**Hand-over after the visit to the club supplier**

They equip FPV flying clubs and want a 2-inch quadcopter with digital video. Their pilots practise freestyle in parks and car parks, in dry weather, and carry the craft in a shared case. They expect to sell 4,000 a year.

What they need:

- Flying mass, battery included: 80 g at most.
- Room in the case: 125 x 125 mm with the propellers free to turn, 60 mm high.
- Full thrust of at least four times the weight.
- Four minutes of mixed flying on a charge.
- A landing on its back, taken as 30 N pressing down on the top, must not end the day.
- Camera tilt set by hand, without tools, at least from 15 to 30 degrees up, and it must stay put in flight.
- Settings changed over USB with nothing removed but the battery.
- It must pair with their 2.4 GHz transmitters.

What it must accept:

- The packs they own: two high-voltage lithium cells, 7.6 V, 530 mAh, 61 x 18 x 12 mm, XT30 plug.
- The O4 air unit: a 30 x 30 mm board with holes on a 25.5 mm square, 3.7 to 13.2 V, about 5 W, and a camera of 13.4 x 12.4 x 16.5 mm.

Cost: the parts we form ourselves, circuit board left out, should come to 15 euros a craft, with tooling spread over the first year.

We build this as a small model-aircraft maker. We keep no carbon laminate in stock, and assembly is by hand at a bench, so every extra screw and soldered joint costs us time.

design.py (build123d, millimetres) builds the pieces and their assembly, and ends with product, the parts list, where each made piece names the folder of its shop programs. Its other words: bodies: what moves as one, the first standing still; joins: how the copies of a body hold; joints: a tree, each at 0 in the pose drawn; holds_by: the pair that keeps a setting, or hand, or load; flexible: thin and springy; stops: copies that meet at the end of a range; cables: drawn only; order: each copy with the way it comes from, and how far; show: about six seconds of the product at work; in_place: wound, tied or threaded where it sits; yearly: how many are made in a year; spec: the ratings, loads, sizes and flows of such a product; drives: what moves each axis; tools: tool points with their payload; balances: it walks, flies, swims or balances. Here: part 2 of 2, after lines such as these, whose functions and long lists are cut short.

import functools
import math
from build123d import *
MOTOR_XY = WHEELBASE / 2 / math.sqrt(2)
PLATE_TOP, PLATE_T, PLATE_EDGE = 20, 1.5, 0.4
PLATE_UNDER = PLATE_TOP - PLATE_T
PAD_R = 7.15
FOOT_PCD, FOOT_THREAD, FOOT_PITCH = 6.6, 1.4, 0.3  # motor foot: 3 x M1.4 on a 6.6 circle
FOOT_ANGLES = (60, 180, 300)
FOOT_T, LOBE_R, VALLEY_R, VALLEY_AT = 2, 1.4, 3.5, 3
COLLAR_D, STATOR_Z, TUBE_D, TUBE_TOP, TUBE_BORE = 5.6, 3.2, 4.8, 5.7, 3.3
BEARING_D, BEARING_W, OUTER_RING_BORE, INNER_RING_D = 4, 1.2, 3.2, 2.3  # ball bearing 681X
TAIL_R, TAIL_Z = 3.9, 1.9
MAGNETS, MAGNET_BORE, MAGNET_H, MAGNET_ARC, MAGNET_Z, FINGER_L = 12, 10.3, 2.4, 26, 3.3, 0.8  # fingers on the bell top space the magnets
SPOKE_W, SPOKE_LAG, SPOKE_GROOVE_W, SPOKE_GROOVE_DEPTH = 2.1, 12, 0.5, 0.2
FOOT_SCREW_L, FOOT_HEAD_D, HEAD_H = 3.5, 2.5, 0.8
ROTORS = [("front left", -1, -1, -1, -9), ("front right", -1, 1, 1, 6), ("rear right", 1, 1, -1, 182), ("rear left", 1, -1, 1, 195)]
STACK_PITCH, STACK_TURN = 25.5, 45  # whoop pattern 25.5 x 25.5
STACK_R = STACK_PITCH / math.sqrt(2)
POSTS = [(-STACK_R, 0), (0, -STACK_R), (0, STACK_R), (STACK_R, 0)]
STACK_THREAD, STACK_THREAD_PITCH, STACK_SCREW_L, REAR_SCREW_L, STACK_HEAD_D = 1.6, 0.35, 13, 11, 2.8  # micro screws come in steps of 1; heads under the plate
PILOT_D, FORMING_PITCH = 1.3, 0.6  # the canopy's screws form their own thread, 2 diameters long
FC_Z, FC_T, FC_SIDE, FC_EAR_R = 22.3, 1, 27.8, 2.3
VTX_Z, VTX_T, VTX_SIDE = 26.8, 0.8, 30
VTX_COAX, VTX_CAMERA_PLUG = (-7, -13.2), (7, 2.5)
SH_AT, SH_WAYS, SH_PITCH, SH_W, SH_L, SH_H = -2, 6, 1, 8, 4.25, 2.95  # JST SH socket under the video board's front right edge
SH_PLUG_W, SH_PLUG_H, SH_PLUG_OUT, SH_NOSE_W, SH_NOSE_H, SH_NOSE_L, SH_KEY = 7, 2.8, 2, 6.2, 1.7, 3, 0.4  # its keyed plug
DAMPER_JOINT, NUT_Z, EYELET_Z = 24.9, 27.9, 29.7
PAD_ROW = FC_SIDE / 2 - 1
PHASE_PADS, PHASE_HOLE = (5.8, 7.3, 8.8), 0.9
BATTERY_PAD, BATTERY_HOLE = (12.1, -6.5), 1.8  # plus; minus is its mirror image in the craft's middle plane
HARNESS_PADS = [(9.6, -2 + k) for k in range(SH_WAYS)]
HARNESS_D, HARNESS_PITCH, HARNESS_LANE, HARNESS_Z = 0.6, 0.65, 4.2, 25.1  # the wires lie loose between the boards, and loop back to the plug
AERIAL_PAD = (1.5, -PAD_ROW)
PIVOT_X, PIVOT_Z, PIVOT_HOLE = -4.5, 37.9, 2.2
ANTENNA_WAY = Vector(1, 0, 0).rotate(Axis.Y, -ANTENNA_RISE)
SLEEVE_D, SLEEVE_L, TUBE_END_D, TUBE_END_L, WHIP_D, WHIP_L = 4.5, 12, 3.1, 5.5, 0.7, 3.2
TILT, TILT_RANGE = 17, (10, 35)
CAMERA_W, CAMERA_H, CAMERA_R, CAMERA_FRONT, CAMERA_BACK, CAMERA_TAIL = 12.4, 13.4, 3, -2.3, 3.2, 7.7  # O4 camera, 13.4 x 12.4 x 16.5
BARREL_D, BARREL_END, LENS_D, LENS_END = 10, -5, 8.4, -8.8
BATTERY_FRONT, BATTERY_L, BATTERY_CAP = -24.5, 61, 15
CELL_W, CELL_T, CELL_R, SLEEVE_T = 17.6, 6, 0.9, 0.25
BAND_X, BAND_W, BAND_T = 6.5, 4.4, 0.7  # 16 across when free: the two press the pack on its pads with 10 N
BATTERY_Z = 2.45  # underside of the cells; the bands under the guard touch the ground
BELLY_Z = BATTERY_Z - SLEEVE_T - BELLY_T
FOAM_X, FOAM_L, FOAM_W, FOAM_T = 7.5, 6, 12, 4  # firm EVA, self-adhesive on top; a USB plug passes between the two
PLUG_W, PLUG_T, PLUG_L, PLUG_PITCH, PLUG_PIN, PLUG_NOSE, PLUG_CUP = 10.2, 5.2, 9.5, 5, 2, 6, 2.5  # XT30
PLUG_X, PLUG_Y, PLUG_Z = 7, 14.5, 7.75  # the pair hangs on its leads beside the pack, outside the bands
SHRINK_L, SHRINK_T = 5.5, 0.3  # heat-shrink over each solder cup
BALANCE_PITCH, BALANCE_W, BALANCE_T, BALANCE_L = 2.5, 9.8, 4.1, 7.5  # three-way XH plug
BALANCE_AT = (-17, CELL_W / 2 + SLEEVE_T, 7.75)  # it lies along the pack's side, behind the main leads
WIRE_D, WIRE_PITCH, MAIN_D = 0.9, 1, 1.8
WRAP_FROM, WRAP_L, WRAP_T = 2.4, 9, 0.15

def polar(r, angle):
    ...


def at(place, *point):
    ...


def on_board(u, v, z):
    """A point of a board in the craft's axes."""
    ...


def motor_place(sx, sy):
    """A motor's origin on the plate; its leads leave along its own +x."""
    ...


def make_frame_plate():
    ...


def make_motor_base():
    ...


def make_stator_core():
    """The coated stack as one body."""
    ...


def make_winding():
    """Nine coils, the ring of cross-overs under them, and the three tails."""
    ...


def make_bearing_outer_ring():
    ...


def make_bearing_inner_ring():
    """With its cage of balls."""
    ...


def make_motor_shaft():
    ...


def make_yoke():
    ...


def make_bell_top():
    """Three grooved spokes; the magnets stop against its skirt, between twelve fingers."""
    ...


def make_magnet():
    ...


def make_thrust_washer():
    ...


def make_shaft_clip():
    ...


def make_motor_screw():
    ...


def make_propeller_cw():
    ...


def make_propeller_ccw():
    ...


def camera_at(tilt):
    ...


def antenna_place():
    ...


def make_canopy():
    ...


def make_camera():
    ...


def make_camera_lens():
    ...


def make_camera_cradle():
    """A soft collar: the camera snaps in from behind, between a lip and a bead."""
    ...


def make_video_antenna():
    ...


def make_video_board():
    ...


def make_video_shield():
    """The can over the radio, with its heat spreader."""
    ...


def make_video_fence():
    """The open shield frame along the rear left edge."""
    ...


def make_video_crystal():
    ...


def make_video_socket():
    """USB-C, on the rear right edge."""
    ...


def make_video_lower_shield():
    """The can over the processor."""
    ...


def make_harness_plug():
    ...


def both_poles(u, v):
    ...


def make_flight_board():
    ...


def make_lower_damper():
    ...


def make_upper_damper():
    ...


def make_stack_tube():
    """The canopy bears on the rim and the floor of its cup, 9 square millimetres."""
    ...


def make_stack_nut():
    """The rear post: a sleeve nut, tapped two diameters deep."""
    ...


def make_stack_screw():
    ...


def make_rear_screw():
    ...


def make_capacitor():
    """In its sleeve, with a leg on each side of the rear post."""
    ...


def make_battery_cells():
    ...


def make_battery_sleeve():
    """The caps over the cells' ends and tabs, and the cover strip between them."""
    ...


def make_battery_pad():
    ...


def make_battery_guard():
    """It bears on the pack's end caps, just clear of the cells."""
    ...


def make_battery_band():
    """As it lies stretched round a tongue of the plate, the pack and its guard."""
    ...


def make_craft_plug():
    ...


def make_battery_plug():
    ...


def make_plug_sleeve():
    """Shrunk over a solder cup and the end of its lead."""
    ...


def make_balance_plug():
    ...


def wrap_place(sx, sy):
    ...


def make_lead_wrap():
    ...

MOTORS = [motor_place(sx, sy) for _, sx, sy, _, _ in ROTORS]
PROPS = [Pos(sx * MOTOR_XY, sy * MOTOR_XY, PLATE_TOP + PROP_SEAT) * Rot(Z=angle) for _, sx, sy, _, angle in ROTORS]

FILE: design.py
BELLS = [Pos(sx * MOTOR_XY, sy * MOTOR_XY, PLATE_TOP) * Rot(Z=angle + sense * SPOKE_LAG) for _, sx, sy, sense, angle in ROTORS]
PLUGS = Pos(PLUG_X, PLUG_Y, PLUG_Z)
CUPS = {(end, pole): PLUGS * Pos(end * PLUG_L, 0, pole * PLUG_PITCH / 2) * Rot(Y=end * 90) for end in (1, -1) for pole in (1, -1)}
FC_PLACE, VTX_PLACE = (Pos(Z=z) * Rot(Z=STACK_TURN) for z in (FC_Z, VTX_Z))
CAMERA_PLACE = camera_at(TILT)

if __name__ == "__main__":
    base, core, winding, shaft, yoke, top = make_motor_base(), make_stator_core(), make_winding(), make_motor_shaft(), make_yoke(), make_bell_top()
    outer, inner, magnet, washer, clip, screw = make_bearing_outer_ring(), make_bearing_inner_ring(), make_magnet(), make_thrust_washer(), make_shaft_clip(), make_motor_screw()
    cw, ccw, wrap, pad, band = make_propeller_cw(), make_propeller_ccw(), make_lead_wrap(), make_battery_pad(), make_battery_band()
    lower, upper, tube, long_screw, shrink = make_lower_damper(), make_upper_damper(), make_stack_tube(), make_stack_screw(), make_plug_sleeve()
    assembly = Compound(children=[
        Location() * make_frame_plate(),  # Frame plate-1
        *[m * base for m in MOTORS],  # Motor base
        *[m * core for m in MOTORS],  # Stator core
        *[m * winding for m in MOTORS],  # Winding
        *[m * Pos(Z=z) * outer for m in MOTORS for z in (0, TUBE_TOP - BEARING_W)],  # Bearing outer ring
        *[m * Pos(Z=z) * inner for m in MOTORS for z in (0, TUBE_TOP - BEARING_W)],  # Bearing inner ring
        *[b * shaft for b in BELLS],  # Motor shaft
        *[b * top for b in BELLS],  # Bell top
        *[b * yoke for b in BELLS],  # Yoke
        *[b * Rot(Z=360 * k / MAGNETS) * magnet for b in BELLS for k in range(MAGNETS)],  # Magnet
        *[b * washer for b in BELLS],  # Thrust washer
        *[b * clip for b in BELLS],  # Shaft clip
        *[m * Pos(*polar(FOOT_PCD / 2, a), -PLATE_T) * Rot(X=180) * screw for m in MOTORS for a in FOOT_ANGLES],  # Motor screw
        *[p * cw for p in PROPS[0::2]],  # Propeller CW
        *[p * ccw for p in PROPS[1::2]],  # Propeller CCW
        *[wrap_place(sx, sy) * wrap for _, sx, sy, _, _ in ROTORS],  # Lead wrap
        FC_PLACE * make_flight_board(),  # Flight board-1
        Location() * make_capacitor(),  # Capacitor-1
        VTX_PLACE * make_video_board(),  # Video board-1
        VTX_PLACE * make_video_shield(),  # Video shield-1
        VTX_PLACE * make_video_lower_shield(),  # Video lower shield-1
        VTX_PLACE * make_video_fence(),  # Video fence-1
        VTX_PLACE * make_video_crystal(),  # Video crystal-1
        VTX_PLACE * make_video_socket(),  # Video socket-1
        VTX_PLACE * make_harness_plug(),  # Harness plug-1
        *[Pos(x, y, PLATE_TOP) * lower for x, y in POSTS],  # Lower damper
        *[Pos(x, y, DAMPER_JOINT) * upper for x, y in POSTS],  # Upper damper
        *[Pos(x, y, PLATE_TOP) * tube for x, y in POSTS[:3]],  # Stack tube
        Pos(*POSTS[3], PLATE_TOP) * make_stack_nut(),  # Stack nut-1
        *[Pos(x, y, PLATE_UNDER) * Rot(X=180) * long_screw for x, y in POSTS[:3]],  # Stack screw
        Pos(*POSTS[3], PLATE_UNDER) * Rot(X=180) * make_rear_screw(),  # Rear screw-1
        Location() * make_canopy(),  # Canopy-1
        CAMERA_PLACE * make_camera_cradle(),  # Camera cradle-1
        CAMERA_PLACE * make_camera(),  # Camera-1
        CAMERA_PLACE * make_camera_lens(),  # Camera lens-1
        antenna_place() * make_video_antenna(),  # Video antenna-1
        *[Pos(s * FOAM_X, 0, PLATE_UNDER - FOAM_T) * pad for s in (-1, 1)],  # Battery pad
        *[Pos(s * BAND_X, 0, 0) * band for s in (-1, 1)],  # Battery band
        Pos(BATTERY_FRONT + BATTERY_L / 2, 0, BELLY_Z) * make_battery_guard(),  # Battery guard-1
        Pos(Z=BATTERY_Z) * make_battery_cells(),  # Battery cells-1
        Pos(Z=BATTERY_Z) * make_battery_sleeve(),  # Battery sleeve-1
        PLUGS * make_craft_plug(),  # Craft plug-1
        PLUGS * make_battery_plug(),  # Battery plug-1
        *[cup * shrink for cup in CUPS.values()],  # Plug sleeve
        Pos(*BALANCE_AT) * Rot(X=-90) * make_balance_plug(),  # Balance plug-1
    ])


def lead(d, finish, points, first=None, last=None, from_body="frame"):
    """A cable through these points; at each it runs midway between the directions from the last point and to the next."""
    points = [Vector(p) for p in points]
    ways = [(c - b).normalized() + (b - a).normalized() for a, b, c in zip(points, points[1:], points[2:])]
    ways = [Vector(first or points[1] - points[0]), *ways, Vector(last or points[-1] - points[-2])]
    return {"d": d, "finish": finish, "through": [["frame" if k else from_body, list(p), list(w.normalized())] for k, (p, w) in enumerate(zip(points, ways))]}


def motor_lead(sx, sy, k):
    """Phase k of a motor: from its tail, along the side bar under the wrap, up to its pad."""
    motor, wrap, j = motor_place(sx, sy), wrap_place(sx, sy), (k - 1) * sx * sy * WIRE_PITCH
    rise = [on_board(u, PHASE_PADS[k] + v, z) for u, v, z in ((19, 1.5 - 0.45 * k, 20.9), (16, 0.5 - 0.15 * k, 23), (PAD_ROW, 0, FC_Z + FC_T + WIRE_D / 2))]
    along = [at(wrap, x, j, WIRE_D / 2) for x in (WRAP_L + 1, WRAP_L - 1, 1.5, 0)]
    return lead(WIRE_D, "black rubber", [at(motor, TAIL_R, -j, TAIL_Z), at(motor, PAD_R, -j, 0.55), *along, *[(sx * p.X, sy * p.Y, p.Z) for p in rise]])


def plug_cup(end, pole):
    """Where a main lead enters its sleeve, and where it is soldered."""
    return [at(CUPS[end, pole], 0, 0, z) for z in (SHRINK_L + 0.5, SHRINK_L - 1, PLUG_CUP)]


def harness_wire(k, finish):
    """Wire k of the video harness: from its pad, between the boards, out beside the socket, and back into the plug."""
    lane, pin, back, z = HARNESS_LANE + k * HARNESS_PITCH, SH_AT + ((SH_WAYS - 1) / 2 - k) * SH_PITCH, VTX_SIDE / 2 + SH_PLUG_OUT, VTX_Z - SH_H / 2
    stations = [((*HARNESS_PADS[k], FC_TOP + HARNESS_D / 2), (-1, 0, 0.5)), ((lane, 5.5, HARNESS_Z), (0, 1, 0)), ((lane, back, HARNESS_Z), (0, 1, 0)),
                (((lane + pin) / 2, back + (lane - pin) / 2, z), (-1, 0, 0)), ((pin, back, z), (0, -1, 0))]
    return {"d": HARNESS_D, "finish": finish, "through": [["frame", list(on_board(*point)), list(on_board(*way).normalized())] for point, way in stations]}


def copies(name, first, count=1):
    return [f"{name}-{first + k}" for k in range(count)]


def of_motor(name, n, each=1):
    return copies(name, n * each + 1, each)


def stator_copies(n):
    return [*[of_motor(piece, n)[0] for piece in ("Motor base", "Stator core", "Winding")], *of_motor("Bearing outer ring", n, 2)]


def rotor_copies(n):
    return [*[of_motor(piece, n)[0] for piece in ("Motor shaft", "Bell top", "Yoke", "Thrust washer", "Shaft clip")], *of_motor("Magnet", n, MAGNETS), *of_motor("Bearing inner ring", n, 2)]


def motor_steps(n):
    return [{"put": stator_copies(n) + rotor_copies(n), "from": UP, "travel": 15}, {"put": of_motor("Motor screw", n, 3), "from": DOWN, "travel": 15}]


def damper_steps(name):
    return [{"put": [f"{name}-{k + 1}"], "from": [x / STACK_R, y / STACK_R, 0], "travel": 8} for k, (x, y) in enumerate(POSTS)]


PROPELLERS = ["Propeller CW-1", "Propeller CCW-1", "Propeller CW-2", "Propeller CCW-2"]
VIDEO_PARTS = ["Video board-1", "Video shield-1", "Video lower shield-1", "Video fence-1", "Video crystal-1", "Video socket-1"]
VIDEO_UNIT = "O4 air unit HD video transmitter, 25.5 x 25.5, 3.7 to 13.2 V, 5 W"
CAMERA_UNIT = "O4 air unit camera, half-inch sensor, 13.4 x 12.4 x 16.5"
BATTERY_UNIT = "LiHV battery pack 2S, 7.6 V, 530 mAh, 90 C, 61 x 18 x 12"
MOTOR_UNIT = "brushless outrunner motor 1002, 14000 KV, shaft 1.5, 9 teeth, 12 poles, 0.18 ohm, 7.6 V, 6.7 A peak"
FC_TOP, VTX_TOP, TAIL = FC_Z + FC_T, VTX_Z + VTX_T, antenna_place()
FORWARD, BACK, RIGHT, UP, DOWN = [-1, 0, 0], [1, 0, 0], [0, 1, 0], [0, 0, 1], [0, 0, -1]
ON_PAD = FC_TOP + MAIN_D / 2
BEHIND_CAMERA = at(Rot(Y=TILT), 1, 0, 0)

product = {
    "name": "2-inch FPV quadcopter",
    "yearly": 4000,
    "pieces": {
        "Frame plate": {"folder": "frame_plate", "material": "aluminium 7075-T6", "finish": "#26272a anodised"},
        "Canopy": {"folder": "canopy", "material": "PA6", "finish": "#76d9c8 plastic"},
        "Camera cradle": {"folder": "camera_cradle", "material": "TPU", "finish": "black rubber"},
        "Stack tube": {"folder": "stack_tube", "material": "aluminium 7075-T6", "finish": "black anodised"},
        "Stack nut": {"folder": "stack_nut", "material": "aluminium 7075-T6", "finish": "black anodised",
                      "threads": [{"male": False, "d": STACK_THREAD, "pitch": STACK_THREAD_PITCH, "from": [0, 0, EYELET_Z - PLATE_TOP - 2 * STACK_THREAD], "to": [0, 0, EYELET_Z - PLATE_TOP]}]},
        "Battery pad": {"folder": "battery_pad", "material": "foam", "finish": "black foam"},
        "Battery guard": {"folder": "battery_guard", "material": "FR4", "finish": "black plastic"},
        "Flight board": {"folder": "flight_board", "material": "FR4", "finish": "black plastic"},
        **{f"Propeller {hand}": {"bought": f"three-blade propeller 2 x 1.4, {hand}, push-on, for a 1.5 shaft", "material": "PC", "finish": "#7cc3b4 clear plastic", "grams": 0.33} for hand in ("CW", "CCW")},
        "Motor base": {"bought": MOTOR_UNIT, "material": "aluminium 7075-T6", "finish": "black anodised", "grams": 0.29,
                       "threads": [{"male": False, "d": FOOT_THREAD, "pitch": FOOT_PITCH, "from": [*polar(FOOT_PCD / 2, a), 0], "to": [*polar(FOOT_PCD / 2, a), FOOT_T]} for a in FOOT_ANGLES]},
        "Stator core": {"bought": MOTOR_UNIT, "material": "electrical steel", "finish": "#35503f paint", "grams": 0.5},
        "Winding": {"bought": MOTOR_UNIT, "material": "copper", "finish": "copper", "grams": 0.2},
        "Motor shaft": {"bought": MOTOR_UNIT, "material": "stainless steel 420", "finish": "stainless steel", "grams": 0.18},
        "Bell top": {"bought": MOTOR_UNIT, "material": "aluminium 7075-T6", "finish": "#0c9db5 anodised", "grams": 0.24},
        "Yoke": {"bought": MOTOR_UNIT, "material": "steel", "finish": "#1c1d20 paint", "grams": 0.55},
        "Magnet": {"bought": MOTOR_UNIT, "material": "neodymium", "finish": "nickel", "grams": 0.045},
        "Bearing outer ring": {"bought": MOTOR_UNIT, "material": "bearing steel", "finish": "steel", "grams": 0.04},
        "Bearing inner ring": {"bought": MOTOR_UNIT, "material": "bearing steel", "finish": "steel", "grams": 0.03},
        "Thrust washer": {"bought": MOTOR_UNIT, "material": "brass", "finish": "brass", "grams": 0.01},
        "Shaft clip": {"bought": MOTOR_UNIT, "material": "spring steel", "finish": "blackened steel", "grams": 0.01, "flexible": True},
        "Motor screw": {"bought": "pan head micro screw M1.4 x 3.5, cross recess, black zinc, with threadlock patch", "material": "steel", "finish": "black zinc", "grams": 0.06,
                        "threads": [{"male": True, "d": FOOT_THREAD, "pitch": FOOT_PITCH, "from": [0, 0, 0], "to": [0, 0, -FOOT_SCREW_L]}]},
        # Seated with 0.03 N m above the forming torque: 95 N, 11 MPa on the canopy; the formed thread grips the screw against vibration
        "Stack screw": {"bought": f"thread-forming pan head screw for plastics 1.6 x {STACK_SCREW_L}, cross recess", "material": "stainless steel", "finish": "stainless steel", "grams": 0.2,
                        "threads": [{"male": True, "d": STACK_THREAD, "pitch": -FORMING_PITCH, "from": [0, 0, 0], "to": [0, 0, -STACK_SCREW_L]}]},
        "Rear screw": {"bought": f"pan head micro screw M1.6 x {REAR_SCREW_L}, cross recess, with threadlock patch", "material": "stainless steel", "finish": "stainless steel", "grams": 0.2,
                       "threads": [{"male": True, "d": STACK_THREAD, "pitch": STACK_THREAD_PITCH, "from": [0, 0, 0], "to": [0, 0, -REAR_SCREW_L]}]},
        "Lower damper": {"bought": "silicone damping grommet, bore 2.3, 4.4 x 5.1 when free, for a 3 mm hole", "material": "silicone", "finish": "black rubber", "grams": 0.06},
        "Upper damper": {"bought": "silicone damping grommet, bore 2.3, 4.4 x 3.1 when free, for a 3 mm hole", "material": "silicone", "finish": "black rubber", "grams": 0.04},
        "Lead wrap": {"bought": "acetate cloth tape, 9 wide", "material": "fabric", "finish": "#2c2c2e fabric", "grams": 0.03},
        "Capacitor": {"bought": "electrolytic capacitor 47 uF 16 V, 4 x 7, in heat-shrink sleeve", "material": "aluminium", "finish": "#28292b plastic", "grams": 0.25},
        "Video board": {"bought": VIDEO_UNIT, "material": "FR4", "finish": "#26241c plastic", "grams": 3.4},
        "Video shield": {"bought": VIDEO_UNIT, "material": "steel", "finish": "#1d1e20 paint", "grams": 0.4},
        "Video lower shield": {"bought": VIDEO_UNIT, "material": "steel", "finish": "#1d1e20 paint", "grams": 0.7},
        "Video fence": {"bought": VIDEO_UNIT, "material": "nickel silver", "finish": "nickel", "grams": 0.1},
        "Video crystal": {"bought": VIDEO_UNIT, "material": "steel", "finish": "nickel", "grams": 0.01},
        "Video socket": {"bought": VIDEO_UNIT, "material": "steel", "finish": "nickel", "grams": 0.5},
        "Harness plug": {"bought": "JST SH plug, six-way, 1 mm pitch, keyed", "material": "nylon", "finish": "white plastic", "grams": 0.1},
        "Camera": {"bought": CAMERA_UNIT, "material": "plastic", "finish": "black plastic", "grams": 3},
        "Camera lens": {"bought": CAMERA_UNIT, "material": "glass", "finish": "#141a26 plastic", "grams": 0.1},
        "Video antenna": {"bought": "5.8 GHz sleeve dipole antenna with U.FL lead", "material": "brass", "finish": "#232122 plastic", "grams": 0.8},
        "Battery band": {"bought": "rubber band, 16 across when free, 4.4 x 0.7 when stretched", "material": "rubber", "finish": "#b9501b rubber", "grams": 0.28},
        "Battery cells": {"bought": BATTERY_UNIT, "material": "aluminium foil pouch", "finish": "#8b8b8d paint", "grams": 26.5},
        "Battery sleeve": {"bought": BATTERY_UNIT, "material": "PET", "finish": "#232325 plastic", "grams": 2},
        "Craft plug": {"bought": "XT30 plug, male, 15 A, 30 A peak", "material": "nylon", "finish": "yellow plastic", "grams": 0.9},
        "Battery plug": {"bought": "XT30 plug, female, 15 A, 30 A peak", "material": "nylon", "finish": "yellow plastic", "grams": 1},
        "Plug sleeve": {"bought": "heat-shrink sleeve 3.2 to 1.6, 5.5 long", "material": "polyolefin", "finish": "black rubber", "grams": 0.02, "flexible": True},
        "Balance plug": {"bought": "XH plug, three-way, 2.5 mm pitch, for the charger", "material": "nylon", "finish": "white plastic", "grams": 0.3},
    },
    "bodies": {
        "frame": ["Frame plate-1"],
        **{f"{name} rotor": [PROPELLERS[n], *rotor_copies(n)] for n, (name, *_) in enumerate(ROTORS)},
        "camera": ["Camera cradle-1", "Camera-1", "Camera lens-1"],
    },
    "joins": [
        *[[propeller, shaft, "press"] for propeller, shaft in zip(PROPELLERS, copies("Motor shaft", 1, 4))],
        *[[wrap, "Frame plate-1", "glue"] for wrap in copies("Lead wrap", 1, 4)],
        ["Capacitor-1", "Flight board-1", "solder"], ["Camera-1", "Camera cradle-1", "snap"], ["Video antenna-1", "Canopy-1", "glue"],
        *[[pad, "Frame plate-1", "glue"] for pad in copies("Battery pad", 1, 2)],
        *[[band, held, "tie"] for band in copies("Battery band", 1, 2) for held in ("Frame plate-1", "Battery cells-1", "Battery guard-1")],  # closed rubber rings that hold by their stretch
        *[[sleeve, plug, "press"] for plug, first in (("Craft plug-1", 1), ("Battery plug-1", 3)) for sleeve in copies("Plug sleeve", first, 2)],  # shrunk on
        ["Harness plug-1", "Video board-1", "press"], ["Battery plug-1", "Craft plug-1", "press"],  # plugs that hold by their sprung contacts, and part by hand
    ],
    "joints": [
        *[{"name": name, "type": "hinge", "on": "frame", "moves": f"{name} rotor", "at": [sx * MOTOR_XY, sy * MOTOR_XY, PLATE_TOP + STATOR_Z], "axis": [0, 0, sense]} for name, sx, sy, sense, _ in ROTORS],
        {"name": "camera tilt", "type": "hinge", "on": "frame", "moves": "camera", "at": [PIVOT_X, 0, PIVOT_Z], "axis": [0, 1, 0], "range": [a - TILT for a in TILT_RANGE],
         "holds_by": ["Camera cradle-1", "Canopy-1"]},
    ],
    "stops": [{"joint": "camera tilt", "at": a - TILT, "between": ["Camera-1", "Canopy-1"]} for a in TILT_RANGE],
    # 14,000 rpm/V is 0.68 mN m/A; motor, bridge and leads have 0.25 ohm. Hover: 20,000 rpm, 1.7 A; a motor then loses 1.1 W, in its propeller's wash.
    # The flight controller's output limit follows the measured pack voltage, and gives a motor 4.8 V at most (63% of 7.6 V, 55% of 8.7 V); without it a motor would take 9 to 11 A.
    # Full throttle, for seconds: 4.8 V = 3.1 V of back EMF at 44,000 rpm + 6.7 A x 0.25 ohm; 4.3 mN m and 0.85 N a rotor, 4.7 times the weight in all
    "drives": [{"joint": name, "by": [f"Winding-{n + 1}", f"Yoke-{n + 1}"], "rated": 0.0015, "peak": 0.0043, "speed": 264000} for n, (name, *_) in enumerate(ROTORS)],
    "tools": [{"on": "Camera-1", "at": list(at(CAMERA_PLACE, LENS_END, 0, 0)), "payload_kg": 0}],
    "balances": True,
    # Rails
    #   VBAT  7.6 V (8.7 full), 7.4 A mean, 20 A at full throttle, 28 A while all four bridges conduct: battery, XT30 plugs, main leads, flight board; the capacitor lies across it
    #   +5V   1 A, from the flight board's step-down converter, or from USB on the bench (the socket faces down through the plate, between the pads, with the pack off): the 3.3 V regulator, and the spare pads
    #   +3V3  0.5 A, from that regulator: processor, gyro, receiver, the four speed controllers
    # Loads
    #   Motors, 6.7 A peak each: three P-N half bridges each on the flight board, three leads each; no encoder (back EMF), no brake but the bridge
    #   Video board, 0.7 A from VBAT, with its serial lines: the six-way harness
    #   Camera: fed and read by the video board, through the micro-coaxial bundle
    #   Video antenna: the coaxial lead; receiver: the wire aerial
    #   Stopping: disarming or a lost signal turns the bridges off; the XT30 plug isolates.
    #   Like all flight packs, this one has no fuse or cut-off: the flight board measures its voltage and current and warns the pilot, and the charger watches each cell through the balance plug.
    "cables": [
        *[motor_lead(sx, sy, k) for _, sx, sy, _, _ in ROTORS for k in range(3)],
        lead(MAIN_D, "#c8302e rubber", [on_board(*BATTERY_PAD, ON_PAD), (18, 4.1, ON_PAD), (26, 3, 23.9), (30.2, 3.6, 21.5), (31.2, 7.5, 17.55), (29, 13, 11.75), *plug_cup(1, 1)], BACK, FORWARD),
        lead(MAIN_D, "black rubber", [on_board(*both_poles(*BATTERY_PAD)[1], ON_PAD), (22, -6, 23.7), (30, -8.3, 23), (35.5, -5.5, 20.5), (36.8, 1.5, 19.25), (35.5, 10.5, 14.75), (30.5, 14.2, 7.25), *plug_cup(1, -1)], BACK, FORWARD),
        lead(MAIN_D, "#c8302e rubber", [(BATTERY_FRONT + 0.6, 5, 12.75), (-29.1, 10.2, 13.15), (-23.9, 15.4, 12.75), *plug_cup(-1, 1)], FORWARD, BACK),
        lead(MAIN_D, "black rubber", [(BATTERY_FRONT + 0.6, 1.6, 12.35), (-28.9, 6.7, 10.75), (-24.5, 13.6, 7.25), (-17, 14.8, 5.55), *plug_cup(-1, -1)], FORWARD, BACK),
        *[lead(WIRE_D, colour, [(BATTERY_FRONT + 3.2, CELL_W / 2, BALANCE_AT[2] + 1.1 * k), (BALANCE_AT[0], BALANCE_AT[1] + BALANCE_T / 2, BALANCE_AT[2] + k * BALANCE_PITCH)], [0.6, 1, 0], BACK)
          for k, colour in zip((1, 0, -1), ("red rubber", "black rubber", "black rubber"))],
        *[harness_wire(k, f"{colour} rubber") for k, colour in enumerate(("red", "black", "white", "grey", "brown", "yellow"))],
        lead(1.1, "black rubber", [at(CAMERA_PLACE, CAMERA_BACK, 0, 4.6), (4.5, 1.2, 40.8), (9.6, 3.3, 40.1), (13.2, 4, 36.2), (9.8, 5, 32.5), (5.6, 6.2, 31.7), on_board(*VTX_CAMERA_PLUG, VTX_TOP + 1)], [1, 0, -0.1], DOWN, "camera"),
        lead(1, "black rubber", [on_board(VTX_COAX[0] + 1, VTX_COAX[1] - 0.6, VTX_TOP + 0.7), on_board(-4.2, -14.6, VTX_TOP + 0.7), on_board(6, -14.8, VTX_TOP + 1), (17.8, -4, 30.9), (16, -1.8, 33.6),
                                 (9.5, -0.4, 33.4), (6.6, -0.6, 36.8), at(TAIL, 0, 0, -SLEEVE_L)], None, ANTENNA_WAY),
        lead(0.9, "black rubber", [on_board(*AERIAL_PAD, FC_TOP + 0.45), (19, -7.9, 23.5), (24.5, -8.6, 22), (26.6, -8.8, 18), (26, -6.5, 16.15), (24.5, -0.5, 15.25)], BACK, RIGHT),
    ],
    "order": [
        {"put": ["Frame plate-1"]},
        *[step for n in range(len(ROTORS)) for step in motor_steps(n)],
        {"put": copies("Battery pad", 1, 2), "from": DOWN, "travel": 10},
        {"put": copies("Battery band", 1, 2), "in_place": "threaded"},  # stretched over the ears of the tongues
        {"group": "stack", "steps": [  # the four posts pin the two boards together, and stand out below to find their seats
            {"put": ["Flight board-1"]}, *damper_steps("Lower damper"), {"put": ["Capacitor-1"], "from": UP, "travel": 10},
            {"group": "video board", "steps": [{"put": VIDEO_PARTS}, *damper_steps("Upper damper")]},
            {"put": ["@video board"], "from": UP, "travel": 15},
            {"put": [*copies("Stack tube", 1, 3), "Stack nut-1"], "from": UP, "travel": 15},
            {"put": ["Harness plug-1"], "from": [*polar(1, STACK_TURN + 90), 0], "travel": 6}]},
        {"put": ["@stack"], "from": UP, "travel": 15},
        {"put": ["Rear screw-1"], "from": DOWN, "travel": 18},
        {"put": copies("Lead wrap", 1, 4), "in_place": "wound"},
        {"group": "craft plug", "steps": [{"put": ["Craft plug-1"]}, {"put": copies("Plug sleeve", 1, 2), "from": BACK, "travel": 6}]},
        {"put": ["@craft plug"], "from": RIGHT, "travel": 10},
        {"group": "canopy", "steps": [
            {"put": ["Canopy-1"]},
            {"put": ["Camera cradle-1"], "path": [[4, 0, -4], [0, 0, -20]]},  # empty, it is squeezed until its pegs pass between the tabs
            {"put": ["Camera-1", "Camera lens-1"], "path": [list(BEHIND_CAMERA * 12), [0, 0, -20]]},
            {"put": ["Video antenna-1"], "from": list(ANTENNA_WAY), "travel": 20}]},
        {"put": ["@canopy"], "from": UP, "travel": 25},
        {"put": copies("Stack screw", 1, 3), "from": DOWN, "travel": 18},
        {"put": PROPELLERS, "from": UP, "travel": 25},
        {"put": ["Battery guard-1"], "from": FORWARD, "travel": 70},
        {"put": ["Battery cells-1", "Battery sleeve-1"], "from": FORWARD, "travel": 70},
        {"put": ["Balance plug-1"], "from": RIGHT, "travel": 6},
        {"group": "battery plug", "steps": [{"put": ["Battery plug-1"]}, {"put": copies("Plug sleeve", 3, 2), "from": FORWARD, "travel": 6}]},
        {"put": ["@battery plug"], "path": [[-6.5, 0, 0], [0, 10, 0]]},
    ],
    "show": [
        {"move": {"camera tilt": TILT_RANGE[0] - TILT}, "seconds": 0.5},
        {"move": {"camera tilt": TILT_RANGE[1] - TILT}, "seconds": 0.8},
        {"move": {"camera tilt": 0, **{name: 360 for name, *_ in ROTORS}}, "seconds": 1.2},
        {"move": {name: 3600 for name, *_ in ROTORS}, "seconds": 3.5, "steady": True},
    ],
    "spec": {
        "grams": 74,
        "volts": 7.6, "size": [None, None, 51.7],
        "mates": [["Frame plate-1", "holes 25.5"]], "run_hours": 0.067,
        "loads": [*[{"on": name, "newtons": 0.85, "way": UP} for name in PROPELLERS], {"on": "Canopy-1", "newtons": 30, "way": DOWN}],  # full thrust; a landing on its back
    },
}
